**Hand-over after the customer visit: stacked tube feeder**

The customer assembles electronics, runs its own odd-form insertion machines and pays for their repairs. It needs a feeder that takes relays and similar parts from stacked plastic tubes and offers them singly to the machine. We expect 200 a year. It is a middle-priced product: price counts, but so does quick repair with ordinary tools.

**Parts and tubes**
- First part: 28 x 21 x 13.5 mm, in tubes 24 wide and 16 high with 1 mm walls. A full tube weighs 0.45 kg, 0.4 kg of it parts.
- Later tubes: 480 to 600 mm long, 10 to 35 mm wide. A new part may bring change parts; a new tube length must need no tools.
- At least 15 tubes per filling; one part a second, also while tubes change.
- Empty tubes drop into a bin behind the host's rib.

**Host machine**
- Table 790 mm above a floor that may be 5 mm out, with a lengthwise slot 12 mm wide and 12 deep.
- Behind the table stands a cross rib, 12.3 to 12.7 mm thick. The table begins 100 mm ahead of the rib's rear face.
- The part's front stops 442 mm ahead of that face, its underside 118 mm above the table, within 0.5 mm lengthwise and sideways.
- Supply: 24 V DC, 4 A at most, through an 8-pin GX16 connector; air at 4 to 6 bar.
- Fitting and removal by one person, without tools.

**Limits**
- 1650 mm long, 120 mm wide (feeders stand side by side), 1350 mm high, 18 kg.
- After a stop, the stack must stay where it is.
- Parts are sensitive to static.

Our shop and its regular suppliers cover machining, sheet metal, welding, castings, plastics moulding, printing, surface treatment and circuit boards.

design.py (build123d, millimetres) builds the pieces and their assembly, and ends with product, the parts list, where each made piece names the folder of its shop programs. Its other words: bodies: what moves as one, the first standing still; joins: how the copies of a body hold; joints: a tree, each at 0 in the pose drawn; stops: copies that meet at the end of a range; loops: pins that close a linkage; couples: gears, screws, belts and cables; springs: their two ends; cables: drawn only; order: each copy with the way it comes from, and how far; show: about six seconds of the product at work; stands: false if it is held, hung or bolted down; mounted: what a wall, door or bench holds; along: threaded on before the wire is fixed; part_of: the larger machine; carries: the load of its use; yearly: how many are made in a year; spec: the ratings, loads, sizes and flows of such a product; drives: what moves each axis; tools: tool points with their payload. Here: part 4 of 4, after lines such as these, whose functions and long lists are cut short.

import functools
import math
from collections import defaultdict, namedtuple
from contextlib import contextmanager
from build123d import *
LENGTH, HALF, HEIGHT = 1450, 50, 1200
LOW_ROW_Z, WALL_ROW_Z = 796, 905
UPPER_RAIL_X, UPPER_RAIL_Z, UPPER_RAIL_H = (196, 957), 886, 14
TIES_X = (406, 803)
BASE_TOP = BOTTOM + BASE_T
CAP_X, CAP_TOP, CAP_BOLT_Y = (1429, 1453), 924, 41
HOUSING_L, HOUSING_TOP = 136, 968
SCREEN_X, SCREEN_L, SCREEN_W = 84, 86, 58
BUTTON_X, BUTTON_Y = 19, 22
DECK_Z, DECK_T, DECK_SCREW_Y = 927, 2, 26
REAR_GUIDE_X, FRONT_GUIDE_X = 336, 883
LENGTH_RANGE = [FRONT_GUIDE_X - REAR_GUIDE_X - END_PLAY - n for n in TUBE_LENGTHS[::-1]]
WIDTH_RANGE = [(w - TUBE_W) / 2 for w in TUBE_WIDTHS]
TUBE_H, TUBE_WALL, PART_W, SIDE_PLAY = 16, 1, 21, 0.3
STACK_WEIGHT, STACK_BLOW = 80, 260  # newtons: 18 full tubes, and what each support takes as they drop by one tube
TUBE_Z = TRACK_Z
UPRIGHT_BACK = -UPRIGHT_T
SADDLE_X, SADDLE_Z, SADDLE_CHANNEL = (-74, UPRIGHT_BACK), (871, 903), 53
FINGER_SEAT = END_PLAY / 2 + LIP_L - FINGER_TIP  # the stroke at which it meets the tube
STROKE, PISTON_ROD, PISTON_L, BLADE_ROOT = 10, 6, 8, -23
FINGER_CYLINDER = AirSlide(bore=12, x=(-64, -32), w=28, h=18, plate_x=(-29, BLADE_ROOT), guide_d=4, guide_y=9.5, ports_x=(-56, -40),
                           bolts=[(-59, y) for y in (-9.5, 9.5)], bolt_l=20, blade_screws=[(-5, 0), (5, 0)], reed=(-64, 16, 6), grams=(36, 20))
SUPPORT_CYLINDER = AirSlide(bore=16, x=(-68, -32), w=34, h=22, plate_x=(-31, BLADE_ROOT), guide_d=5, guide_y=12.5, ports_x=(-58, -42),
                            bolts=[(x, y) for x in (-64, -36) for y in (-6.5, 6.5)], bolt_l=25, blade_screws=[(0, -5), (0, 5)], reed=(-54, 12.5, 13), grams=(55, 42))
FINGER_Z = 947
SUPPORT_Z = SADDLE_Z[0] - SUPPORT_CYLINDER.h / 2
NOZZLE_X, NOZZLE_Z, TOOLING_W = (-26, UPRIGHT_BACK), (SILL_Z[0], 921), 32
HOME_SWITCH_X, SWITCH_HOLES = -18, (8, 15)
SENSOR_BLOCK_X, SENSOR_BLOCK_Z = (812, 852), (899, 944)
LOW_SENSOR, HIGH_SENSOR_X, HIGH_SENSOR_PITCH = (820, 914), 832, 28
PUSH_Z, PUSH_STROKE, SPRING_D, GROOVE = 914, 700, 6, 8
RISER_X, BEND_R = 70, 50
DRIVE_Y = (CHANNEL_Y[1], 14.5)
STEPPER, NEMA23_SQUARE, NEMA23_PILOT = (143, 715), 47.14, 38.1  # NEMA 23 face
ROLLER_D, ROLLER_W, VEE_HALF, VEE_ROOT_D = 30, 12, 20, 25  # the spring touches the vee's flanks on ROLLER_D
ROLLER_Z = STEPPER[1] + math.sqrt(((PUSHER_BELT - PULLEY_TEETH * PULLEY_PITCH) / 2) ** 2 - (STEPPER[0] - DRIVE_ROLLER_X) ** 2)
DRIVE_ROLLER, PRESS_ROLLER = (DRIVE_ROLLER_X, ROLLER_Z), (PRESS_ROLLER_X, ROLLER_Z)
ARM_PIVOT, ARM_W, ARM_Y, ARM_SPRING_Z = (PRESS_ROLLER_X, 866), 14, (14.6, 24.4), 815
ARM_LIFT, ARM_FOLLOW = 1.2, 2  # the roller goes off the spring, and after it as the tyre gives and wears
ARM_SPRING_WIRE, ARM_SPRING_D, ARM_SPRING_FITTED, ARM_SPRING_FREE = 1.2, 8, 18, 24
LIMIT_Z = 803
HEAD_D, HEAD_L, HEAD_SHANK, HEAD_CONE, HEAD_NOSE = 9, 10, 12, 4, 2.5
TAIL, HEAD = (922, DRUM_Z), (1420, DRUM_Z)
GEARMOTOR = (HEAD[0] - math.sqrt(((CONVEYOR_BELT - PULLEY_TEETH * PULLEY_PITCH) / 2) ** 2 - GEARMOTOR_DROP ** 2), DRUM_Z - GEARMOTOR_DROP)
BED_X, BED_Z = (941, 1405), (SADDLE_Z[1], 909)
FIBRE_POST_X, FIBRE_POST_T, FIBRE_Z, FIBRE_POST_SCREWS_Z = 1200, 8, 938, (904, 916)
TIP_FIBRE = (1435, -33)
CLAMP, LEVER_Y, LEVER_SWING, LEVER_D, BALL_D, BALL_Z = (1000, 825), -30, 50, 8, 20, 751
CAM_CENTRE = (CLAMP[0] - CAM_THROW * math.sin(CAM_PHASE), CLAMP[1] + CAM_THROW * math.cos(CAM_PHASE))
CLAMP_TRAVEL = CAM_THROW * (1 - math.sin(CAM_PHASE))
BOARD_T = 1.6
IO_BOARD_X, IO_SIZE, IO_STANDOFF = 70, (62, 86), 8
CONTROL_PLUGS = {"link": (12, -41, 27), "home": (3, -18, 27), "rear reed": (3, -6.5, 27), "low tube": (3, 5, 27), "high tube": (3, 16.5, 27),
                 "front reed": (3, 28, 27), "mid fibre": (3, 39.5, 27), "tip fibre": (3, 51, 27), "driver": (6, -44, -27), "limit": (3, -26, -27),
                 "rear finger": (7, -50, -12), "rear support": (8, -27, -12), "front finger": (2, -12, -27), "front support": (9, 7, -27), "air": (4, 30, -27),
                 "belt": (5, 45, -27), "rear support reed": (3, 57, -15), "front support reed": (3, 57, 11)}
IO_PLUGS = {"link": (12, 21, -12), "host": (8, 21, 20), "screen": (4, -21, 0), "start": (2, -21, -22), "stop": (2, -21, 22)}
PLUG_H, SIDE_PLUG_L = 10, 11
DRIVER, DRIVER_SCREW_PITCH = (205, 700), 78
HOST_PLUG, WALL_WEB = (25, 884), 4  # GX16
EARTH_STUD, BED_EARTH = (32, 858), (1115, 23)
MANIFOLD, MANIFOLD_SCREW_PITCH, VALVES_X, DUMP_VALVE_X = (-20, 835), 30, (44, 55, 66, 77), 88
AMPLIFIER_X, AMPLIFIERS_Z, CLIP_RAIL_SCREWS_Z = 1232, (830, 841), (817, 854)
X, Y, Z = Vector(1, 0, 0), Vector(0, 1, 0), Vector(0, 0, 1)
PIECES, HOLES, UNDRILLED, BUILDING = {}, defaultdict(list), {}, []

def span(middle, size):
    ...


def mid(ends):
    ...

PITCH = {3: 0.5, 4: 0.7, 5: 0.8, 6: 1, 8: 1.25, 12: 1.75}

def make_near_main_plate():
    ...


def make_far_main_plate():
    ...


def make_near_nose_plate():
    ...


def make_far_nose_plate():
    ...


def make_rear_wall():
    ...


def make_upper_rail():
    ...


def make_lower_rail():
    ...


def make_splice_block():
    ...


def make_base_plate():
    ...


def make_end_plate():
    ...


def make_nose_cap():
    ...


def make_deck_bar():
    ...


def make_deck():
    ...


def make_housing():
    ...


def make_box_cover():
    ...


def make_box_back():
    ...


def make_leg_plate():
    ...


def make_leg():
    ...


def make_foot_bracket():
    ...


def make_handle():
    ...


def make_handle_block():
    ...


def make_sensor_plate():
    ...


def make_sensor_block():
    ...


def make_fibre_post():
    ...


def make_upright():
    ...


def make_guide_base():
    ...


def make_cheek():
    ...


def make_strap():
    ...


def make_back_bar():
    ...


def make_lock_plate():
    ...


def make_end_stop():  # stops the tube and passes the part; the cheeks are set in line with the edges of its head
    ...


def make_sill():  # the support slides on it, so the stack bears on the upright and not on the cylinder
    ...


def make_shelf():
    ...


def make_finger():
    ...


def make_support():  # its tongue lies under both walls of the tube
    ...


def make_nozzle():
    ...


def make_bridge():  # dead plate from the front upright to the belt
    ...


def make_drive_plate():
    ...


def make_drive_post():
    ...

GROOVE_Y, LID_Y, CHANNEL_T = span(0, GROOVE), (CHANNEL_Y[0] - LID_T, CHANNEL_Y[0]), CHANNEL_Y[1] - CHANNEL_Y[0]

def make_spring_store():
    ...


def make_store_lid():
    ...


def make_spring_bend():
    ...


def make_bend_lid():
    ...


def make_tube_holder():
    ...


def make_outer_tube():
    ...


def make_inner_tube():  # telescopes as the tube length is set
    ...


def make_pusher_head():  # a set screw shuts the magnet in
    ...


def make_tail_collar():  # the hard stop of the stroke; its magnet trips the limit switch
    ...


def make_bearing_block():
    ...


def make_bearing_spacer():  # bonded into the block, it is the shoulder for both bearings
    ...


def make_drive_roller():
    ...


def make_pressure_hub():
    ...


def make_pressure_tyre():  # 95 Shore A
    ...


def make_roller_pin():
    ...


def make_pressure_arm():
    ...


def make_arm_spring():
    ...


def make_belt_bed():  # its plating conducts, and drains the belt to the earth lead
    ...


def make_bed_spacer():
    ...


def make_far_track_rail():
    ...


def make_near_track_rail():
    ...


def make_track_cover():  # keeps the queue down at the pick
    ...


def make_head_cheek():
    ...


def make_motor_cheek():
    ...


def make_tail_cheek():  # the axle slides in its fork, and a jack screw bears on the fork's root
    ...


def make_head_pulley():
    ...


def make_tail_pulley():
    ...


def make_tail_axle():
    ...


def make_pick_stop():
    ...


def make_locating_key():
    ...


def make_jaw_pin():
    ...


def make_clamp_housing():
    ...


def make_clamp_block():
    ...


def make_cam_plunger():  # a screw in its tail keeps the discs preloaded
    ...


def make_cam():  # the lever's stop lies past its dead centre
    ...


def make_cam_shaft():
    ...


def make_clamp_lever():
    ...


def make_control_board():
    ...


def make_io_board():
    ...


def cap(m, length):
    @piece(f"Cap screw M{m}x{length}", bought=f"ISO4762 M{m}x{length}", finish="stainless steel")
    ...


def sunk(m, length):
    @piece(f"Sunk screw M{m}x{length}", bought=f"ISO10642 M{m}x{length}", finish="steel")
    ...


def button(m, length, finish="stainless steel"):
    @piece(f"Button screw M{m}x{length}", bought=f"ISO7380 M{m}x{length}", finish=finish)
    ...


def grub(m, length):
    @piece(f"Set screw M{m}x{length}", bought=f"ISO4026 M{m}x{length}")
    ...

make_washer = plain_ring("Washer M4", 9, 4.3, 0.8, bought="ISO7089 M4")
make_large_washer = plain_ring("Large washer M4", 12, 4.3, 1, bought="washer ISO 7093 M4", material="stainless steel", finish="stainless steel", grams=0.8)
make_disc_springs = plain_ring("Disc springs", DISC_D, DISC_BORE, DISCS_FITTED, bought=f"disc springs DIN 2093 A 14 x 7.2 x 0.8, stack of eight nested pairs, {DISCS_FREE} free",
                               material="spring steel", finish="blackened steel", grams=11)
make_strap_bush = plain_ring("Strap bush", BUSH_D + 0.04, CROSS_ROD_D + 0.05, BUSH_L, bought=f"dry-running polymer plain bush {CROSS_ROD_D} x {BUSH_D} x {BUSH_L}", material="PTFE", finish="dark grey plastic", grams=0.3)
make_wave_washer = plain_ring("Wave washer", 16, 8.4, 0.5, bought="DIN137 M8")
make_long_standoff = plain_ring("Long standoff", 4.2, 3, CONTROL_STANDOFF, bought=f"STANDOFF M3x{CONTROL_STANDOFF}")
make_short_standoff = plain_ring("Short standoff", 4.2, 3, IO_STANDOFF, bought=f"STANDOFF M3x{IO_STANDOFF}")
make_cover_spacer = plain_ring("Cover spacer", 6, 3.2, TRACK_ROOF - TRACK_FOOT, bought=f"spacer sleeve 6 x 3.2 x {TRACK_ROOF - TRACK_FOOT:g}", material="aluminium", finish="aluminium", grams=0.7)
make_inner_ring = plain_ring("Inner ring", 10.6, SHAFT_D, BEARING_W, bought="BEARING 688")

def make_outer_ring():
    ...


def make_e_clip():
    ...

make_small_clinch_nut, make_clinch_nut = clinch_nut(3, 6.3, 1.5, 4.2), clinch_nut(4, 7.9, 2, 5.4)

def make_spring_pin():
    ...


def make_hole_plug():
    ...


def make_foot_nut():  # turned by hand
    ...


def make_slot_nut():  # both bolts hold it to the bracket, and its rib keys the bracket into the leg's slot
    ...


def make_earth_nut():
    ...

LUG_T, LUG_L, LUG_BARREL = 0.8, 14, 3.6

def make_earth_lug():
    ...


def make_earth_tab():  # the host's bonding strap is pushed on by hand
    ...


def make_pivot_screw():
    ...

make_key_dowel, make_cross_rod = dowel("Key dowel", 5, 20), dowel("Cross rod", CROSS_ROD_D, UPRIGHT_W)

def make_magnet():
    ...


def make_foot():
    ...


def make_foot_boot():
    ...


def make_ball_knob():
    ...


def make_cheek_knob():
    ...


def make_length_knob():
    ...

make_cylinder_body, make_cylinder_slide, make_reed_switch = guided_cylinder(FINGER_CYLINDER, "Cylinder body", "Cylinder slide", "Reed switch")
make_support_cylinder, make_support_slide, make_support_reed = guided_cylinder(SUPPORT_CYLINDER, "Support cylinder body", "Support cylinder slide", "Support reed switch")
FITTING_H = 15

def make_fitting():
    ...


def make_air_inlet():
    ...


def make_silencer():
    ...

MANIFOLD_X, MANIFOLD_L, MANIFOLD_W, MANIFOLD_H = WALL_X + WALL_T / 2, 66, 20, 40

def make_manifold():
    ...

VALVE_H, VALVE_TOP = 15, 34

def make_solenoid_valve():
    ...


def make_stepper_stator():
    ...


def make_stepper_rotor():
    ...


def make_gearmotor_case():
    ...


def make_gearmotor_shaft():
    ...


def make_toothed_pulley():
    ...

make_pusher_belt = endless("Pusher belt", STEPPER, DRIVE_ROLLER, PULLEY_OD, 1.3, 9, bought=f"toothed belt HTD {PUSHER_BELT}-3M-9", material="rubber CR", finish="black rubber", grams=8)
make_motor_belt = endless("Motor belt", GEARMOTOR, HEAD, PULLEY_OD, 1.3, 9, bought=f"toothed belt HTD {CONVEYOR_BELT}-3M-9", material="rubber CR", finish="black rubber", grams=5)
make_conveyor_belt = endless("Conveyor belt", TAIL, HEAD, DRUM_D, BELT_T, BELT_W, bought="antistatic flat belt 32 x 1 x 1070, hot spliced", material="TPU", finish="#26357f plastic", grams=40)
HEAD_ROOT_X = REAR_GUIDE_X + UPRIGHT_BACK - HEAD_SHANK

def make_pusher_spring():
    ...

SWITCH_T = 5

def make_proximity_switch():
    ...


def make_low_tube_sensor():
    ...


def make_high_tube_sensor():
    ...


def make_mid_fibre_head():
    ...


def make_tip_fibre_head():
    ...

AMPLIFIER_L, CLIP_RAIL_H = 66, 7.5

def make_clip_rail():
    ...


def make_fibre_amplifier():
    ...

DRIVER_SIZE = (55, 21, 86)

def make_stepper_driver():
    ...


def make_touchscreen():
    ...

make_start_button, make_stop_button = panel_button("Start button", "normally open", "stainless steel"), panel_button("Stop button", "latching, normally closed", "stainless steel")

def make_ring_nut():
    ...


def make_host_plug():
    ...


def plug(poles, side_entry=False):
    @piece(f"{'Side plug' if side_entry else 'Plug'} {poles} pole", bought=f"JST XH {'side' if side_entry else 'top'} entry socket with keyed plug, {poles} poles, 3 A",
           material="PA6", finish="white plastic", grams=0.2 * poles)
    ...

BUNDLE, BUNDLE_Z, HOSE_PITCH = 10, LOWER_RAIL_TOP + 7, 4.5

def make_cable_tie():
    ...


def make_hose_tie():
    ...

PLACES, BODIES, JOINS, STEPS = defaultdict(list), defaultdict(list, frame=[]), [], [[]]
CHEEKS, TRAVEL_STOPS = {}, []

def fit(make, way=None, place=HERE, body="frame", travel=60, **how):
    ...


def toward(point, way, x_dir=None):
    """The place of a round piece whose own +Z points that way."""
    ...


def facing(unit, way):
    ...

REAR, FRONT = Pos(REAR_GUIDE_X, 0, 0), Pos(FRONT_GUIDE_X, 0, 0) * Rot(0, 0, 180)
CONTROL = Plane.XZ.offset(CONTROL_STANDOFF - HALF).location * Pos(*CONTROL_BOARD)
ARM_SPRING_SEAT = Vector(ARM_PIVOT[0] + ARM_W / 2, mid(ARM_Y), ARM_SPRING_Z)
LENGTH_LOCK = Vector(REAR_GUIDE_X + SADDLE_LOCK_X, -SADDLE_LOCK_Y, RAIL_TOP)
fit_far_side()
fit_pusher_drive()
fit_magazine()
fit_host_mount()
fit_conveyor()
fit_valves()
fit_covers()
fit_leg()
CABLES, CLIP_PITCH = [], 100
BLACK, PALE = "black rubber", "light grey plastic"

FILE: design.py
def lay(d, finish, *runs, radius=None):
    """A lead through the corners of (body, corners) runs, with round bends; a fourth number is that corner's own radius."""
    corners = [(body, Vector(*c[:3]), c[3] if len(c) > 3 else radius or 3.2 * d) for body, points in runs for c in points]
    through = [(corners[0][0], corners[0][1], corners[1][1] - corners[0][1])]
    for (_, a, _), (body, b, r), (_, c, _) in zip(corners, corners[1:], corners[2:]):
        before, after = (b - a).normalized(), (c - b).normalized()
        reach = r * math.tan(math.radians(before.get_angle(after)) / 2)
        through += [(body, b - before * reach, before), (body, b + after * reach, after)]
    through.append((corners[-1][0], corners[-1][1], corners[-1][1] - corners[-2][1]))
    kept = through[:1]
    for point in through[1:-1]:
        if (point[1] - kept[-1][1]).length > 3 and (point[1] - through[-1][1]).length > 3:
            kept.append(point)
    points = kept[:1]
    for (first, a, _), (body, b, way) in zip(kept, kept[1:] + through[-1:]):
        count = math.ceil((b - a).length / CLIP_PITCH) if body == first else 1
        points += [*((body, a + (b - a) * k / count, b - a) for k in range(1, count)), (body, b, way)]
    CABLES.append({"d": d, "finish": finish, "through": [[body, [round(v, 2) for v in p], [round(v, 3) for v in way.normalized()]] for body, p, way in points]})


def socket(name, out=10.5):
    """The mouth of a plug on the control board, and a corner in front of it."""
    _, x, y = CONTROL_PLUGS[name]
    mouth = (CONTROL * Pos(x, y, BOARD_T + PLUG_H)).position
    return [tuple(mouth), tuple(mouth - Y * out)]


def side_socket(name, out):
    _, x, y = IO_PLUGS[name]
    return [(IO_BOARD_X + x + math.copysign(SIDE_PLUG_L + d, x), y, DECK_Z + IO_STANDOFF + BOARD_T + 3) for d in (0, out)]


def along_rail(y, z):
    return [(TIES_X[0] - 60, y, z)]


def over_fitting(x, y=0):
    """The two corners by which a hose slopes down to a finger cylinder's fitting."""
    return [(x - 11, y, FINGER_PORT_Z + 23), (x, y, FINGER_PORT_Z + 5)]


def tie(corners, share, beside, body="frame"):
    """A tie round a straight run of hose and the lead that lies beside it."""
    a, b = (Vector(*c[:3]) for c in corners)
    way = (b - a).normalized()
    fit(make_hose_tie, None, toward(a + (b - a) * share, way, beside - way * beside.dot(way)), body, in_place="tied")


FINGER_PORT_Z, SUPPORT_PORT_Z = FINGER_Z + FINGER_CYLINDER.h / 2 + FITTING_H, SUPPORT_Z - SUPPORT_CYLINDER.h / 2 - FITTING_H
REAR_PORT_X, FRONT_PORT_X = REAR_GUIDE_X + FINGER_CYLINDER.ports_x[0], FRONT_GUIDE_X - FINGER_CYLINDER.ports_x[0]
REAR_LOOP, FRONT_LOOP = [(219, -18, 958, 30), (235, -18, 996, 24)], (908, 41, 998)


def lay_hoses():
    outlet = MANIFOLD[1] + MANIFOLD_H / 2 + FITTING_H
    for k, (finger, support) in enumerate(zip(FINGER_CYLINDER.ports_x, SUPPORT_CYLINDER.ports_x)):
        y, lane, cross = MANIFOLD[0] + 5 - 10 * k, -38.4 - 4.2 * k, 983 - 5 * k
        valve = [[(x, y, outlet), (x, y, 900 - 5 * n), (150 - 10 * n, y, 900 - 5 * n)] for n, x in enumerate(VALVES_X)]
        slack = [(160, y, 900), (160, y, 850), (190, y, 850), (190, y, 900)]  # pays out as the rear guide goes forward
        rear, front = REAR_GUIDE_X + finger, FRONT_GUIDE_X - finger
        loop, front_riser = [(x, side - HOSE_PITCH * k, z, r) for x, side, z, r in REAR_LOOP], (FRONT_LOOP[0] - 5 * k, FRONT_LOOP[1])
        rear_top, front_top = ([(rear, 0, loop[1][2], 22)], over_fitting(FRONT_PORT_X - 5)[:1]) if k else (over_fitting(rear), over_fitting(front))
        lay(4, BLACK, ("frame", [*valve[0][:2], *slack, (*loop[0][:2], 900), *loop]), ("carriage", [*rear_top, (rear, 0, FINGER_PORT_Z)]))
        lay(4, PALE, ("frame", [*valve[2], (155, lane, 872), (215, lane, BUNDLE_Z + 2.1), (cross, lane, BUNDLE_Z + 2.1), (cross, lane, 858), (cross, FRONT_LOOP[1], 858),
                                (cross, FRONT_LOOP[1], 916.5 - HOSE_PITCH * k), (*front_riser, 916.5 - HOSE_PITCH * k), (*front_riser, FRONT_LOOP[2]), *front_top, (front, 0, FINGER_PORT_Z)]))
        rear, front = REAR_GUIDE_X + support, FRONT_GUIDE_X - support
        lay(4, BLACK, ("frame", [*valve[1], (150, y, 800), (245, y, 800)]), ("carriage", [(rear, 0, 775), (rear, 0, SUPPORT_PORT_Z)]))
        lay(4, PALE, ("frame", [*valve[3], (145, lane, 867), (205, lane, BUNDLE_Z - 2.1), (front - 50, lane, BUNDLE_Z - 2.1), (front, 0, BUNDLE_Z - 2.1), (front, 0, SUPPORT_PORT_Z)]))
    tie(REAR_LOOP, 0.3, -Y)
    tie(over_fitting(REAR_PORT_X), 0.5, Y, "carriage")
    tie([FRONT_LOOP, over_fitting(FRONT_PORT_X)[0]], 0.5, -X)
    tie(over_fitting(FRONT_PORT_X), 0.6, Y)


def lay_wires():
    low, high, amplifiers = BUNDLE_Z - 3, BUNDLE_Z + 3, span(AMPLIFIER_X, AMPLIFIER_L)
    (rear_reed, front_reed), (rear_support, front_support) = ([p.position for p in PLACES[make.name]] for make in (make_reed_switch, make_support_reed))
    host, link = side_socket("host", 17), side_socket("link", 16)
    lay(5, BLACK, ("frame", [*host, (host[1][0], *HOST_PLUG), (MANIFOLD_X + 10, *HOST_PLUG)]))
    lay(4, "grey plastic", ("frame", [*link, (link[1][0], -13, 908), (socket("link")[0][0], -10, 908), *socket("link", 38.4)[::-1]]))
    screen = side_socket("screen", 10)
    lay(3, "grey plastic", ("frame", [*screen, (screen[1][0], 0, HOUSING_TOP - 7), (SCREEN_X - SCREEN_L / 2, 0, HOUSING_TOP - 7)]))
    for name, y in (("start", -BUTTON_Y), ("stop", BUTTON_Y)):
        mouth = side_socket(name, 0)[0]
        lay(2.5, "red plastic", ("frame", [mouth, (BUTTON_X, y, mouth[2]), (BUTTON_X, y, HOUSING_TOP - 20)]))
    terminals = DRIVER[1] + DRIVER_SIZE[2] / 2 + 10
    lay(3.5, BLACK, ("frame", [*socket("driver", 15), (DRIVER[0] - 14, 31, 778), (DRIVER[0] - 14, 33, terminals)]))
    lay(4, BLACK, ("frame", [(DRIVER[0] + 14, 33, terminals), (DRIVER[0] + 14, 33, 778), (228, -36, 778), (228, -36, STEPPER[1]), (STEPPER[0] + 28.5, -36, STEPPER[1])]))
    lay(2.5, BLACK, ("frame", [*socket("limit", 38), (RISER_X + 45, LID_Y[0] - SWITCH_T / 2, LIMIT_Z), (RISER_X + 19, LID_Y[0] - SWITCH_T / 2, LIMIT_Z)]))
    for n, (name, x) in enumerate(zip(("rear finger", "rear support", "front finger", "front support", "air"), (*VALVES_X, DUMP_VALVE_X))):
        start, turn, over = socket(name, 58.5 + 2.7 * n), 116 - 3 * n, 889 - 3 * n
        y = start[1][1]
        lay(2.5, "red plastic", ("frame", [*start, (turn, y, start[1][2]), (turn, -39, over), (x, -39, over), (x, -39, MANIFOLD[1] + VALVE_TOP)]))
    home, switch = socket("home", 9), (REAR_GUIDE_X + HOME_SWITCH_X - 5, 17, NOZZLE_Z[1] + SWITCH_T / 2)
    lay(2, BLACK, ("frame", [*home, (*home[1][:2], 885), (150, 20, 885, 12), (150, 20, 912, 12)]), ("carriage", [(switch[0] - 35, 20, 912), (switch[0] - 15, *switch[1:]), switch]))
    reed = socket("rear reed", 7)
    lay(2, PALE, ("frame", [*reed, (*reed[1][:2], 890), (212, 22, 910), (212, 22, 995, 38)]), ("carriage", [*over_fitting(REAR_PORT_X, HOSE_PITCH), tuple(rear_reed - X * 22), tuple(rear_reed)]))
    reed = socket("rear support reed", 16)
    lay(2, PALE, ("frame", [*reed, (190, *reed[1][1:], 12), (190, rear_support.Y, rear_support.Z, 12)]), ("carriage", [tuple(rear_support)]))  # a rolling loop
    reed = socket("front support reed", 8)
    lay(2, PALE, ("frame", [*reed, (272, *reed[1][1:]), *along_rail(37.5, BUNDLE_Z), (900, 37.5, BUNDLE_Z), tuple(front_support + (11, 22, 0)), tuple(front_support + X * 11), tuple(front_support)]))
    stud, bed = (MANIFOLD_X + LUG_BARREL / 2, EARTH_STUD[0]), (BED_EARTH[1], BED_Z[0] - LUG_BARREL / 2)
    lay(2.5, "green plastic", ("frame", [(*stud, EARTH_STUD[1] - LUG_L), (*stud, LOW_ROW_Z), (56, 17, LOW_ROW_Z), (255, 17, LOW_ROW_Z), (285, 40.5, LOW_ROW_Z), (310, 40.5, BUNDLE_Z),
                                         (1060, 40.5, BUNDLE_Z), (1075, *bed), (BED_EARTH[0] - LUG_L, *bed)]))
    forward = {
        "low tube": (37.5, high, [(832, 37.5, high), (832, 28.5, 860), (LOW_SENSOR[0], 28.5, 890), (LOW_SENSOR[0], 28.5, LOW_SENSOR[1] - 4)]),
        "high tube": (40.5, high, [(845, 40.5, high), (863, 30, 860), (863, 30, 915), (863, 36, SENSOR_BLOCK_Z[1] + SWITCH_T / 2), (SENSOR_BLOCK_X[1], 36, SENSOR_BLOCK_Z[1] + SWITCH_T / 2)]),
        "front reed": (43.5, BUNDLE_Z, [(970, 44.5, BUNDLE_Z), (970, 44.7, 921), (914, 44.7, 921), (914, 44.7, FRONT_LOOP[2]), *over_fitting(FRONT_PORT_X, HOSE_PITCH),
                                        tuple(front_reed + X * 22), tuple(front_reed)]),
        "mid fibre": (43.5, low, [(1130, 43.5, low), (1170, 25, AMPLIFIERS_Z[1]), (amplifiers[0], 25, AMPLIFIERS_Z[1])]),
        "tip fibre": (40.5, low, [(1130, 40.5, low), (1170, 25, AMPLIFIERS_Z[0]), (amplifiers[0], 25, AMPLIFIERS_Z[0])]),
    }
    for n, (name, (y, z, end)) in enumerate(forward.items()):
        start, level = socket(name, 9), 828 + 3 * n
        lay(2.5, PALE if name == "front reed" else BLACK, ("frame", [*start, (*start[1][:2], level), (272, start[1][1], level), *along_rail(y, z), *end]))
    start = socket("belt")  # like the other forward leads, it turns aside before the rear end of the longest tube
    lay(3, "red plastic", ("frame", [*start, (265, *start[1][1:]), *along_rail(37.5, low), (1100, 37.5, low), (1180, -34, GEARMOTOR[1]), (GEARMOTOR[0] - 17, -34, GEARMOTOR[1])]))
    lay(2.2, "grey plastic", ("frame", [(FIBRE_POST_X + 8, 0, FIBRE_Z), (1226, 0, FIBRE_Z - 2), (1258, 12, 949), (1292, 24, 950), (1335, 41, 920), (1335, 41, 878),
                                        (1315, 25, AMPLIFIERS_Z[1]), (amplifiers[1], 25, AMPLIFIERS_Z[1])]), radius=25)
    lay(2.2, "grey plastic", ("frame", [(*TIP_FIBRE, CAP_TOP - 15), (*TIP_FIBRE, 866), (1335, TIP_FIBRE[1], 866), (1295, 25, AMPLIFIERS_Z[0]), (amplifiers[1], 25, AMPLIFIERS_Z[0])]), radius=25)


lay(SPRING_D, "steel", ("frame", [(HEAD_ROOT_X - 1, 0, PUSH_Z)]), ("pusher", [(HEAD_ROOT_X, 0, PUSH_Z)]))
lay_hoses()
lay_wires()

if __name__ == "__main__":
    assembly = Compound(children=[
        PLACES["Far main plate"][0] * make_far_main_plate(),  # Far main plate-1
        *[place * make_long_standoff() for place in PLACES["Long standoff"]],  # Long standoff
        PLACES["Rear wall"][0] * make_rear_wall(),  # Rear wall-1
        *[place * make_upper_rail() for place in PLACES["Upper rail"]],  # Upper rail
        *[place * make_lower_rail() for place in PLACES["Lower rail"]],  # Lower rail
        *[place * sunk(4, 10)() for place in PLACES["Sunk screw M4x10"]],  # Sunk screw M4x10
        PLACES["Far nose plate"][0] * make_far_nose_plate(),  # Far nose plate-1
        PLACES["Host plug"][0] * make_host_plug(),  # Host plug-1
        *[place * make_ring_nut() for place in PLACES["Ring nut"]],  # Ring nut
        *[place * make_earth_lug() for place in PLACES["Earth lug"]],  # Earth lug
        PLACES["Button screw M4x12"][0] * button(4, 12)(),  # Button screw M4x12-1
        PLACES["Earth tab"][0] * make_earth_tab(),  # Earth tab-1
        PLACES["Earth nut"][0] * make_earth_nut(),  # Earth nut-1
        PLACES["Box back"][0] * make_box_back(),  # Box back-1
        *[place * make_clinch_nut() for place in PLACES["Clinch nut M4"]],  # Clinch nut M4
        *[place * make_small_clinch_nut() for place in PLACES["Clinch nut M3"]],  # Clinch nut M3
        PLACES["Stepper driver"][0] * make_stepper_driver(),  # Stepper driver-1
        *[place * button(3, 6)() for place in PLACES["Button screw M3x6"]],  # Button screw M3x6
        *[place * sunk(4, 8)() for place in PLACES["Sunk screw M4x8"]],  # Sunk screw M4x8
        PLACES["Control board"][0] * make_control_board(),  # Control board-1
        PLACES["Plug 12 pole"][0] * plug(12)(),  # Plug 12 pole-1
        *[place * plug(3)() for place in PLACES["Plug 3 pole"]],  # Plug 3 pole
        PLACES["Plug 6 pole"][0] * plug(6)(),  # Plug 6 pole-1
        PLACES["Plug 7 pole"][0] * plug(7)(),  # Plug 7 pole-1
        PLACES["Plug 8 pole"][0] * plug(8)(),  # Plug 8 pole-1
        PLACES["Plug 2 pole"][0] * plug(2)(),  # Plug 2 pole-1
        PLACES["Plug 9 pole"][0] * plug(9)(),  # Plug 9 pole-1
        PLACES["Plug 4 pole"][0] * plug(4)(),  # Plug 4 pole-1
        PLACES["Plug 5 pole"][0] * plug(5)(),  # Plug 5 pole-1
        PLACES["Clip rail"][0] * make_clip_rail(),  # Clip rail-1
        *[place * button(3, 4)() for place in PLACES["Button screw M3x4"]],  # Button screw M3x4
        *[place * make_fibre_amplifier() for place in PLACES["Fibre amplifier"]],  # Fibre amplifier
        PLACES["Drive plate"][0] * make_drive_plate(),  # Drive plate-1
        PLACES["Bearing block"][0] * make_bearing_block(),  # Bearing block-1
        *[place * make_inner_ring() for place in PLACES["Inner ring"]],  # Inner ring
        *[place * make_outer_ring() for place in PLACES["Outer ring"]],  # Outer ring
        PLACES["Bearing spacer"][0] * make_bearing_spacer(),  # Bearing spacer-1
        *[place * make_drive_post() for place in PLACES["Drive post"]],  # Drive post
        *[place * sunk(4, 12)() for place in PLACES["Sunk screw M4x12"]],  # Sunk screw M4x12
        PLACES["Drive roller"][0] * make_drive_roller(),  # Drive roller-1
        PLACES["Pressure arm"][0] * make_pressure_arm(),  # Pressure arm-1
        PLACES["Roller pin"][0] * make_roller_pin(),  # Roller pin-1
        PLACES["Pivot screw"][0] * make_pivot_screw(),  # Pivot screw-1
        PLACES["Pressure hub"][0] * make_pressure_hub(),  # Pressure hub-1
        PLACES["Pressure tyre"][0] * make_pressure_tyre(),  # Pressure tyre-1
        *[place * make_e_clip() for place in PLACES["E clip"]],  # E clip
        PLACES["Arm spring"][0] * make_arm_spring(),  # Arm spring-1
        PLACES["Washer M4"][0] * make_washer(),  # Washer M4-1
        PLACES["Cap screw M4x50"][0] * cap(4, 50)(),  # Cap screw M4x50-1

        PLACES["Stepper stator"][0] * make_stepper_stator(),  # Stepper stator-1
        PLACES["Stepper rotor"][0] * make_stepper_rotor(),  # Stepper rotor-1
        *[place * cap(4, 12)() for place in PLACES["Cap screw M4x12"]],  # Cap screw M4x12
        *[place * make_toothed_pulley() for place in PLACES["Toothed pulley"]],  # Toothed pulley
        PLACES["Pusher belt"][0] * make_pusher_belt(),  # Pusher belt-1
        *[place * grub(4, 4)() for place in PLACES["Set screw M4x4"]],  # Set screw M4x4
        PLACES["Spring store"][0] * make_spring_store(),  # Spring store-1
        PLACES["Spring bend"][0] * make_spring_bend(),  # Spring bend-1
        PLACES["Pusher spring"][0] * make_pusher_spring(),  # Pusher spring-1
        PLACES["Tail collar"][0] * make_tail_collar(),  # Tail collar-1
        *[place * make_magnet() for place in PLACES["Magnet"]],  # Magnet
        PLACES["Tube holder"][0] * make_tube_holder(),  # Tube holder-1
        *[place * cap(3, 20)() for place in PLACES["Cap screw M3x20"]],  # Cap screw M3x20
        PLACES["Outer tube"][0] * make_outer_tube(),  # Outer tube-1
        *[place * grub(3, 5)() for place in PLACES["Set screw M3x5"]],  # Set screw M3x5
        PLACES["Store lid"][0] * make_store_lid(),  # Store lid-1
        PLACES["Bend lid"][0] * make_bend_lid(),  # Bend lid-1
        *[place * button(3, 20)() for place in PLACES["Button screw M3x20"]],  # Button screw M3x20
        *[place * make_proximity_switch() for place in PLACES["Proximity switch"]],  # Proximity switch
        *[place * sunk(3, 25)() for place in PLACES["Sunk screw M3x25"]],  # Sunk screw M3x25
        PLACES["Hole plug"][0] * make_hole_plug(),  # Hole plug-1
        *[place * make_upright() for place in PLACES["Upright"]],  # Upright
        *[place * make_guide_base() for place in PLACES["Guide base"]],  # Guide base
        *[place * cap(4, 20)() for place in PLACES["Cap screw M4x20"]],  # Cap screw M4x20
        *[place * make_support_cylinder() for place in PLACES["Support cylinder body"]],  # Support cylinder body
        *[place * make_support_slide() for place in PLACES["Support cylinder slide"]],  # Support cylinder slide
        *[place * make_support_reed() for place in PLACES["Support reed switch"]],  # Support reed switch
        *[place * cap(3, 25)() for place in PLACES["Cap screw M3x25"]],  # Cap screw M3x25
        *[place * make_fitting() for place in PLACES["Fitting"]],  # Fitting
        *[place * make_support() for place in PLACES["Support"]],  # Support
        *[place * make_sill() for place in PLACES["Sill"]],  # Sill
        *[place * cap(3, 12)() for place in PLACES["Cap screw M3x12"]],  # Cap screw M3x12
        PLACES["Nozzle"][0] * make_nozzle(),  # Nozzle-1
        *[place * sunk(3, 20)() for place in PLACES["Sunk screw M3x20"]],  # Sunk screw M3x20
        *[place * make_end_stop() for place in PLACES["End stop"]],  # End stop
        *[place * sunk(3, 10)() for place in PLACES["Sunk screw M3x10"]],  # Sunk screw M3x10
        PLACES["Inner tube"][0] * make_inner_tube(),  # Inner tube-1
        *[place * make_shelf() for place in PLACES["Shelf"]],  # Shelf
        *[place * make_cylinder_body() for place in PLACES["Cylinder body"]],  # Cylinder body
        *[place * make_cylinder_slide() for place in PLACES["Cylinder slide"]],  # Cylinder slide
        *[place * make_reed_switch() for place in PLACES["Reed switch"]],  # Reed switch
        *[place * make_finger() for place in PLACES["Finger"]],  # Finger
        *[place * cap(3, 8)() for place in PLACES["Cap screw M3x8"]],  # Cap screw M3x8
        *[place * make_lock_plate() for place in PLACES["Lock plate"]],  # Lock plate
        *[place * sunk(4, 16)() for place in PLACES["Sunk screw M4x16"]],  # Sunk screw M4x16
        *[place * make_strap() for place in PLACES["Strap"]],  # Strap
        *[place * make_strap_bush() for place in PLACES["Strap bush"]],  # Strap bush
        *[place * make_cross_rod() for place in PLACES["Cross rod"]],  # Cross rod
        *[place * make_cheek() for place in PLACES["Cheek"]],  # Cheek
        *[place * button(3, 8)() for place in PLACES["Button screw M3x8"]],  # Button screw M3x8
        *[place * make_back_bar() for place in PLACES["Back bar"]],  # Back bar
        *[place * cap(3, 10)() for place in PLACES["Cap screw M3x10"]],  # Cap screw M3x10
        *[place * make_cheek_knob() for place in PLACES["Cheek knob"]],  # Cheek knob
        PLACES["Pusher head"][0] * make_pusher_head(),  # Pusher head-1
        PLACES["Set screw M4x12"][0] * grub(4, 12)(),  # Set screw M4x12-1
        PLACES["Bridge"][0] * make_bridge(),  # Bridge-1
        *[place * make_splice_block() for place in PLACES["Splice block"]],  # Splice block
        *[place * cap(4, 40)() for place in PLACES["Cap screw M4x40"]],  # Cap screw M4x40
        PLACES["Sensor plate"][0] * make_sensor_plate(),  # Sensor plate-1
        PLACES["Handle block"][0] * make_handle_block(),  # Handle block-1
        PLACES["Handle"][0] * make_handle(),  # Handle-1
        *[place * cap(5, 25)() for place in PLACES["Cap screw M5x25"]],  # Cap screw M5x25
        PLACES["Sensor block"][0] * make_sensor_block(),  # Sensor block-1
        PLACES["Low tube sensor"][0] * make_low_tube_sensor(),  # Low tube sensor-1
        *[place * button(3, 12)() for place in PLACES["Button screw M3x12"]],  # Button screw M3x12
        PLACES["High tube sensor"][0] * make_high_tube_sensor(),  # High tube sensor-1
        PLACES["Base plate"][0] * make_base_plate(),  # Base plate-1
        PLACES["Locating key"][0] * make_locating_key(),  # Locating key-1
        *[place * make_key_dowel() for place in PLACES["Key dowel"]],  # Key dowel
        *[place * cap(5, 20)() for place in PLACES["Cap screw M5x20"]],  # Cap screw M5x20
        PLACES["Jaw pin"][0] * make_jaw_pin(),  # Jaw pin-1
        PLACES["Clamp block"][0] * make_clamp_block(),  # Clamp block-1
        PLACES["Cam plunger"][0] * make_cam_plunger(),  # Cam plunger-1
        PLACES["Disc springs"][0] * make_disc_springs(),  # Disc springs-1
        PLACES["Large washer M4"][0] * make_large_washer(),  # Large washer M4-1
        PLACES["Cap screw M4x10"][0] * cap(4, 10)(),  # Cap screw M4x10-1
        PLACES["Cam"][0] * make_cam(),  # Cam-1
        PLACES["Clamp housing"][0] * make_clamp_housing(),  # Clamp housing-1
        *[place * cap(4, 55)() for place in PLACES["Cap screw M4x55"]],  # Cap screw M4x55
        PLACES["Wave washer"][0] * make_wave_washer(),  # Wave washer-1
        PLACES["Cam shaft"][0] * make_cam_shaft(),  # Cam shaft-1
        PLACES["Spring pin"][0] * make_spring_pin(),  # Spring pin-1
        PLACES["Clamp lever"][0] * make_clamp_lever(),  # Clamp lever-1
        PLACES["Set screw M4x5"][0] * grub(4, 5)(),  # Set screw M4x5-1
        PLACES["Ball knob"][0] * make_ball_knob(),  # Ball knob-1
        *[place * sunk(4, 20)() for place in PLACES["Sunk screw M4x20"]],  # Sunk screw M4x20
        PLACES["Belt bed"][0] * make_belt_bed(),  # Belt bed-1
        PLACES["Conveyor belt"][0] * make_conveyor_belt(),  # Conveyor belt-1
        PLACES["Bed spacer"][0] * make_bed_spacer(),  # Bed spacer-1
        PLACES["Motor cheek"][0] * make_motor_cheek(),  # Motor cheek-1
        PLACES["Gearmotor case"][0] * make_gearmotor_case(),  # Gearmotor case-1
        PLACES["Gearmotor shaft"][0] * make_gearmotor_shaft(),  # Gearmotor shaft-1
        PLACES["Head pulley"][0] * make_head_pulley(),  # Head pulley-1
        PLACES["Motor belt"][0] * make_motor_belt(),  # Motor belt-1
        PLACES["Head cheek"][0] * make_head_cheek(),  # Head cheek-1
        PLACES["Tail pulley"][0] * make_tail_pulley(),  # Tail pulley-1
        PLACES["Tail axle"][0] * make_tail_axle(),  # Tail axle-1
        *[place * make_tail_cheek() for place in PLACES["Tail cheek"]],  # Tail cheek
        *[place * sunk(3, 12)() for place in PLACES["Sunk screw M3x12"]],  # Sunk screw M3x12
        *[place * grub(4, 16)() for place in PLACES["Set screw M4x16"]],  # Set screw M4x16
        PLACES["End plate"][0] * make_end_plate(),  # End plate-1
        PLACES["Button screw M4x6"][0] * button(4, 6)(),  # Button screw M4x6-1
        PLACES["Far track rail"][0] * make_far_track_rail(),  # Far track rail-1
        PLACES["Near track rail"][0] * make_near_track_rail(),  # Near track rail-1
        *[place * make_cover_spacer() for place in PLACES["Cover spacer"]],  # Cover spacer
        PLACES["Track cover"][0] * make_track_cover(),  # Track cover-1
        PLACES["Nose cap"][0] * make_nose_cap(),  # Nose cap-1
        PLACES["Pick stop"][0] * make_pick_stop(),  # Pick stop-1
        *[place * cap(4, 25)() for place in PLACES["Cap screw M4x25"]],  # Cap screw M4x25
        *[place * cap(4, 16)() for place in PLACES["Cap screw M4x16"]],  # Cap screw M4x16
        PLACES["Tip fibre head"][0] * make_tip_fibre_head(),  # Tip fibre head-1
        PLACES["Fibre post"][0] * make_fibre_post(),  # Fibre post-1
        PLACES["Mid fibre head"][0] * make_mid_fibre_head(),  # Mid fibre head-1
        PLACES["Manifold"][0] * make_manifold(),  # Manifold-1
        *[place * make_solenoid_valve() for place in PLACES["Solenoid valve"]],  # Solenoid valve
        PLACES["Silencer"][0] * make_silencer(),  # Silencer-1
        PLACES["Air inlet"][0] * make_air_inlet(),  # Air inlet-1
        *[place * make_cable_tie() for place in PLACES["Cable tie"]],  # Cable tie
        *[place * button(4, 10)() for place in PLACES["Button screw M4x10"]],  # Button screw M4x10
        PLACES["Near main plate"][0] * make_near_main_plate(),  # Near main plate-1
        PLACES["Near nose plate"][0] * make_near_nose_plate(),  # Near nose plate-1
        PLACES["Length knob"][0] * make_length_knob(),  # Length knob-1
        PLACES["Deck bar"][0] * make_deck_bar(),  # Deck bar-1
        *[place * button(5, 12, "black paint")() for place in PLACES["Button screw M5x12"]],  # Button screw M5x12
        PLACES["Deck"][0] * make_deck(),  # Deck-1
        *[place * make_short_standoff() for place in PLACES["Short standoff"]],  # Short standoff
        PLACES["IO board"][0] * make_io_board(),  # IO board-1
        PLACES["Side plug 12 pole"][0] * plug(12, True)(),  # Side plug 12 pole-1
        PLACES["Side plug 8 pole"][0] * plug(8, True)(),  # Side plug 8 pole-1
        PLACES["Side plug 4 pole"][0] * plug(4, True)(),  # Side plug 4 pole-1
        *[place * plug(2, True)() for place in PLACES["Side plug 2 pole"]],  # Side plug 2 pole
        PLACES["Housing"][0] * make_housing(),  # Housing-1
        PLACES["Touchscreen"][0] * make_touchscreen(),  # Touchscreen-1
        PLACES["Start button"][0] * make_start_button(),  # Start button-1
        PLACES["Stop button"][0] * make_stop_button(),  # Stop button-1
        PLACES["Box cover"][0] * make_box_cover(),  # Box cover-1
        PLACES["Leg"][0] * make_leg(),  # Leg-1
        PLACES["Leg plate"][0] * make_leg_plate(),  # Leg plate-1
        PLACES["Cap screw M8x20"][0] * cap(8, 20)(),  # Cap screw M8x20-1
        *[place * make_slot_nut() for place in PLACES["Slot nut"]],  # Slot nut
        PLACES["Foot"][0] * make_foot(),  # Foot-1
        PLACES["Foot boot"][0] * make_foot_boot(),  # Foot boot-1
        *[place * make_foot_nut() for place in PLACES["Foot nut"]],  # Foot nut
        PLACES["Foot bracket"][0] * make_foot_bracket(),  # Foot bracket-1
        *[place * button(6, 12)() for place in PLACES["Button screw M6x12"]],  # Button screw M6x12
        *[place * make_hose_tie() for place in PLACES["Hose tie"]],  # Hose tie
    ])


def hinge(name, centre, on="frame", y=0, moves=None, **more):
    return {"name": name, "type": "hinge", "on": on, "moves": moves or name, "at": [centre[0], y, centre[1]], "axis": [0, 1, 0], **more}


def slide(name, on, at, axis, travel, moves=None, **more):
    return {"name": name, "type": "slide", "on": on, "moves": moves or name, "at": list(at), "axis": [round(v) for v in axis], "range": list(travel), **more}


def thumb_screw(name, on, at, axis):
    return {"name": name, "type": "screw", "on": on, "moves": name, "at": list(at), "axis": [round(v) for v in axis], "pitch": PITCH[5], "range": [0, 13 * 360], "comes_out": True}


def escapement(name, c, kind, n, z, way):
    """A cylinder's joint, stops and drive: rated is its return stroke at 0.4 MPa, peak its outward one at 0.6."""
    unit, on = ((REAR, "carriage"), (FRONT, "frame"))[n - 1]
    body, rods, area = f"{kind} body-{n}", f"{kind} slide-{n}", math.pi / 4 * c.bore ** 2
    return {"joint": slide(name, on, (unit * Pos(mid(c.x), 0, z)).position, facing(unit, way), (0, STROKE)),
            "stops": [{"joint": name, "at": at, "between": [rods, body]} for at in (0, STROKE)],
            "drive": {"joint": name, "by": [body, rods], "rated": int(0.4 * area * (1 - (PISTON_ROD / c.bore) ** 2)), "peak": int(0.6 * area), "speed": 50}}


# Under a full stack a support draws back with 35 N of its 69, and a finger with 23 N of its 33
ESCAPEMENTS = [e for n, end in enumerate(("rear", "front"), 1) for e in (escapement(f"{end} support", SUPPORT_CYLINDER, "Support cylinder", n, SUPPORT_Z, -X),
                                                                         escapement(f"{end} finger", FINGER_CYLINDER, "Cylinder", n, FINGER_Z, X))]
ROLLER_RATIO = 360 / (math.pi * ROLLER_D)  # degrees a millimetre of spring
ARM_SWING = math.degrees(ARM_LIFT / (ARM_PIVOT[1] - ROLLER_Z))
LOCKS = ["length lock", *(f"{name} lock" for name in CHEEKS)]
SHOW_LENGTH = 45

product = {
    "name": "Stacked tube feeder with spring pusher",
    "yearly": 200,
    "pieces": {name: entry for name, entry in PIECES.items() if name in PLACES},
    "bodies": dict(BODIES),
    "joins": JOINS,
    "joints": [
        slide("pusher", "carriage", (HEAD_ROOT_X, 0, PUSH_Z), X, (0, PUSH_STROKE)),
        hinge("drive roller", DRIVE_ROLLER, y=DRIVE_Y[1]),
        hinge("stepper rotor", STEPPER),
        hinge("pressure arm", ARM_PIVOT, y=mid(ARM_Y), range=[-ARM_SWING, 0]),  # at 0 its tyre bears on the pusher spring
        hinge("pressure roller", PRESS_ROLLER, "pressure arm"),
        slide("tube length", "frame", (REAR_GUIDE_X + mid(SADDLE_X), 0, UPPER_RAIL_Z), X, LENGTH_RANGE, "carriage",
              after={"length lock": 180}, holds_by=["Length knob-1", "Upper rail-2"]),
        thumb_screw("length lock", "carriage", LENGTH_LOCK, Z),
        *(e["joint"] for e in ESCAPEMENTS),
        *(slide(name, c["on"], c["at"], c["out"], WIDTH_RANGE, after={f"{name} lock": 180}, holds_by=[c["knob"], c["upright"].replace("Upright", "Lock plate")]) for name, c in CHEEKS.items()),
        *(thumb_screw(f"{name} lock", name, c["at"], c["back"]) for name, c in CHEEKS.items()),
        hinge("belt", HEAD, moves="head pulley"),
        hinge("tail pulley", TAIL),
        hinge("gearmotor shaft", GEARMOTOR),
        hinge("clamp lever", CLAMP, axis=[0, -1, 0], range=[0, LEVER_SWING], holds_by=["Wave washer-1", "Cam shaft-1"]),  # shut, it is held past centre against its stop
        slide("clamp block", "frame", (CLAMP[0], 0, BASE_TOP), -X, (0, CLAMP_TRAVEL)),
    ],
    "stops": [
        *({"joint": "tube length", "at": at, "between": ["Guide base-1", screw]} for at, screw in zip(LENGTH_RANGE, TRAVEL_STOPS[::2])),
        *(stop for e in ESCAPEMENTS for stop in e["stops"]),
        *({"joint": name, "at": at, "between": [c["strap"], c["upright"]]} for name, c in CHEEKS.items() for at in WIDTH_RANGE),
        *({"joint": "clamp lever", "at": at, "between": ["Clamp lever-1", "Base plate-1"]} for at in (0, LEVER_SWING)),
        {"joint": "pusher", "at": 0, "between": ["Pusher head-1", "Inner tube-1"]},
        {"joint": "pressure arm", "at": -ARM_SWING, "between": ["Roller pin-1", "Drive plate-1"]},
    ],
    # The pin in this slot is the whole cam in the block's yoke
    "loops": [{"between": ["clamp block", "clamp lever"], "type": "slot", "at": [CAM_CENTRE[0], 0, CAM_CENTRE[1]], "axis": [0, 1, 0], "along": [0, 0, 1]}],
    "couples": [
        # The spring is no closed belt: the two rollers pinch it and feed it by friction, and it carries the head
        {"follows": "drive roller", "drive": "pusher", "ratio": -ROLLER_RATIO, "between": ["Drive roller-1", "Pusher head-1"], "belt": "Pusher spring-1"},
        {"follows": "pressure roller", "drive": "drive roller", "between": ["Pressure tyre-1", "Drive roller-1"], "belt": "Pusher spring-1", "crossed": True},
        {"follows": "stepper rotor", "drive": "drive roller", "between": ["Toothed pulley-2", "Toothed pulley-1"], "belt": "Pusher belt-1"},
        {"follows": "gearmotor shaft", "drive": "belt", "between": ["Toothed pulley-4", "Toothed pulley-3"], "belt": "Motor belt-1"},
        {"follows": "tail pulley", "drive": "belt", "between": ["Tail pulley-1", "Head pulley-1"], "belt": "Conveyor belt-1"},
    ],
    "springs": [{"copy": "Arm spring-1", "from": ["pressure arm", list(ARM_SPRING_SEAT)], "to": ["frame", list(ARM_SPRING_SEAT + X * ARM_SPRING_FITTED)]}],
    "drives": [
        # The arm's spring (58 N) pinches with 97 N; at a friction of 0.15 the vee passes 42 N of the motor's 67, and bend and store leave 31. 600 rpm gives 940 mm/s
        {"joint": "pusher", "by": ["Stepper stator-1", "Stepper rotor-1"], "rated": 25, "peak": 30, "speed": 940},
        *(e["drive"] for e in ESCAPEMENTS),
        # 150 rpm on a pulley of 25 gives 196 mm/s
        {"joint": "belt", "by": ["Gearmotor case-1", "Gearmotor shaft-1"], "rated": 0.3, "peak": 0.6, "speed": 900},
    ],
    # The payload is the parts of one tube, which are pushed and not lifted
    "tools": [{"on": "Pusher head-1", "at": [REAR_GUIDE_X + UPRIGHT_BACK + HEAD_L, 0, PUSH_Z], "payload_kg": 0.4}],
    # Rails. 24 V from the host plug, 2.6 A at most, through a slow fuse (3.5 A, in a holder) on the IO board, which a diode blows if the poles are crossed:
    #   24 V logic, 0.35 A: control board, sensors, fibre amplifiers, the four 5/2 valves; by the link cable
    #   24 V drives, 2.25 A: both motors and the dump valve, behind relay K1; by the link cable
    #   5 V, 0.25 A: converter U2 on the control board; processor and touchscreen
    # K1's coil is fed by the host's enable pin through the stop button. Only the start button picks it up; its second contact holds it, and an optocoupler tells the processor
    # Stepper (2 A a phase): stepper driver, motor cable; the driver takes 24 V drives, step, direction and enable from socket "driver"
    # Gearmotor (0.5 A): resettable fuse (0.75 A), transistor Q1, socket "belt". Five valves (17 mA each): one socket and lead each; driver U3 switches the 5/2 valves
    # Home, limit, four reed switches, two tube sensors, two fibre amplifiers: one input, socket and lead each on the control board
    # Touchscreen, start and stop button: sockets on the IO board. Feed request, ready, fault, magazine low: optocouplers there
    # Earth: the host's strap on the rear wall's push-on tab, and a lead from there to the belt bed; rails and pick stop are bonded to the bed by their screws
    # Air, 0.4 to 0.6 MPa: inlet, dump valve, 5/2 valves, two hoses to each cylinder. A stop vents all cylinders and switches no 5/2 valve, so the blades stay where they are
    # The fingers let go only when the reed switches have seen both supports back under the stack
    "cables": CABLES,
    "order": STEPS[0],
    "show": [
        {"move": dict.fromkeys(LOCKS, 180), "seconds": 0.4},
        {"move": {"tube length": SHOW_LENGTH, **dict.fromkeys(CHEEKS, WIDTH_RANGE[1])}, "seconds": 0.7},
        {"move": dict.fromkeys(CHEEKS, SIDE_PLAY), "seconds": 0.3},
        {"move": dict.fromkeys(LOCKS, 0), "seconds": 0.3},
        {"move": {"pusher": 580, "belt": 1320}, "seconds": 2.2, "steady": True},
        {"move": {"pusher": 0, "belt": 1920}, "seconds": 1},
        {"move": {"rear finger": FINGER_SEAT, "front finger": FINGER_SEAT, "belt": 2160}, "seconds": 0.4},
        {"move": {"rear support": STROKE, "front support": STROKE, "belt": 2400}, "seconds": 0.4},
        {"move": {"rear support": 0, "front support": 0, "belt": 2640}, "seconds": 0.4},
        {"move": {"rear finger": 0, "front finger": 0, "belt": 2880}, "seconds": 0.4},
    ],
    "carries": [{"on": ["Support-1", "Support-2"], "newtons": STACK_WEIGHT}],
    "stands": False,
    "mounted": ["Locating key-1"],  # the key lies in the host's slot, the clamp grips its rib, and the foot stands on the floor
    "part_of": "odd-form insertion machine",
    "spec": {"size": [LENGTH, 2 * HALF, HEIGHT], "grams": 16200, "volts": 24, "watts": 62,
             "work": [{"drive": "clamp lever", "by": "hand", "out": "clamp block", "travel": 2, "newtons": 1000}],
             "loads": [{"on": f"Support-{n}", "newtons": STACK_BLOW, "way": [0, 0, -1], "at": list((unit * Pos(5, 0, TUBE_Z)).position)} for n, unit in enumerate((REAR, FRONT), 1)],
             # Inlet to the dump valve; from there the air goes through the bought valves and the hoses among the cables
             "flows": [{"of": "air", "bar": 6, "in": [MANIFOLD_X - 17, *MANIFOLD], "out": [DUMP_VALVE_X, *MANIFOLD], "bore": 2}]},
}
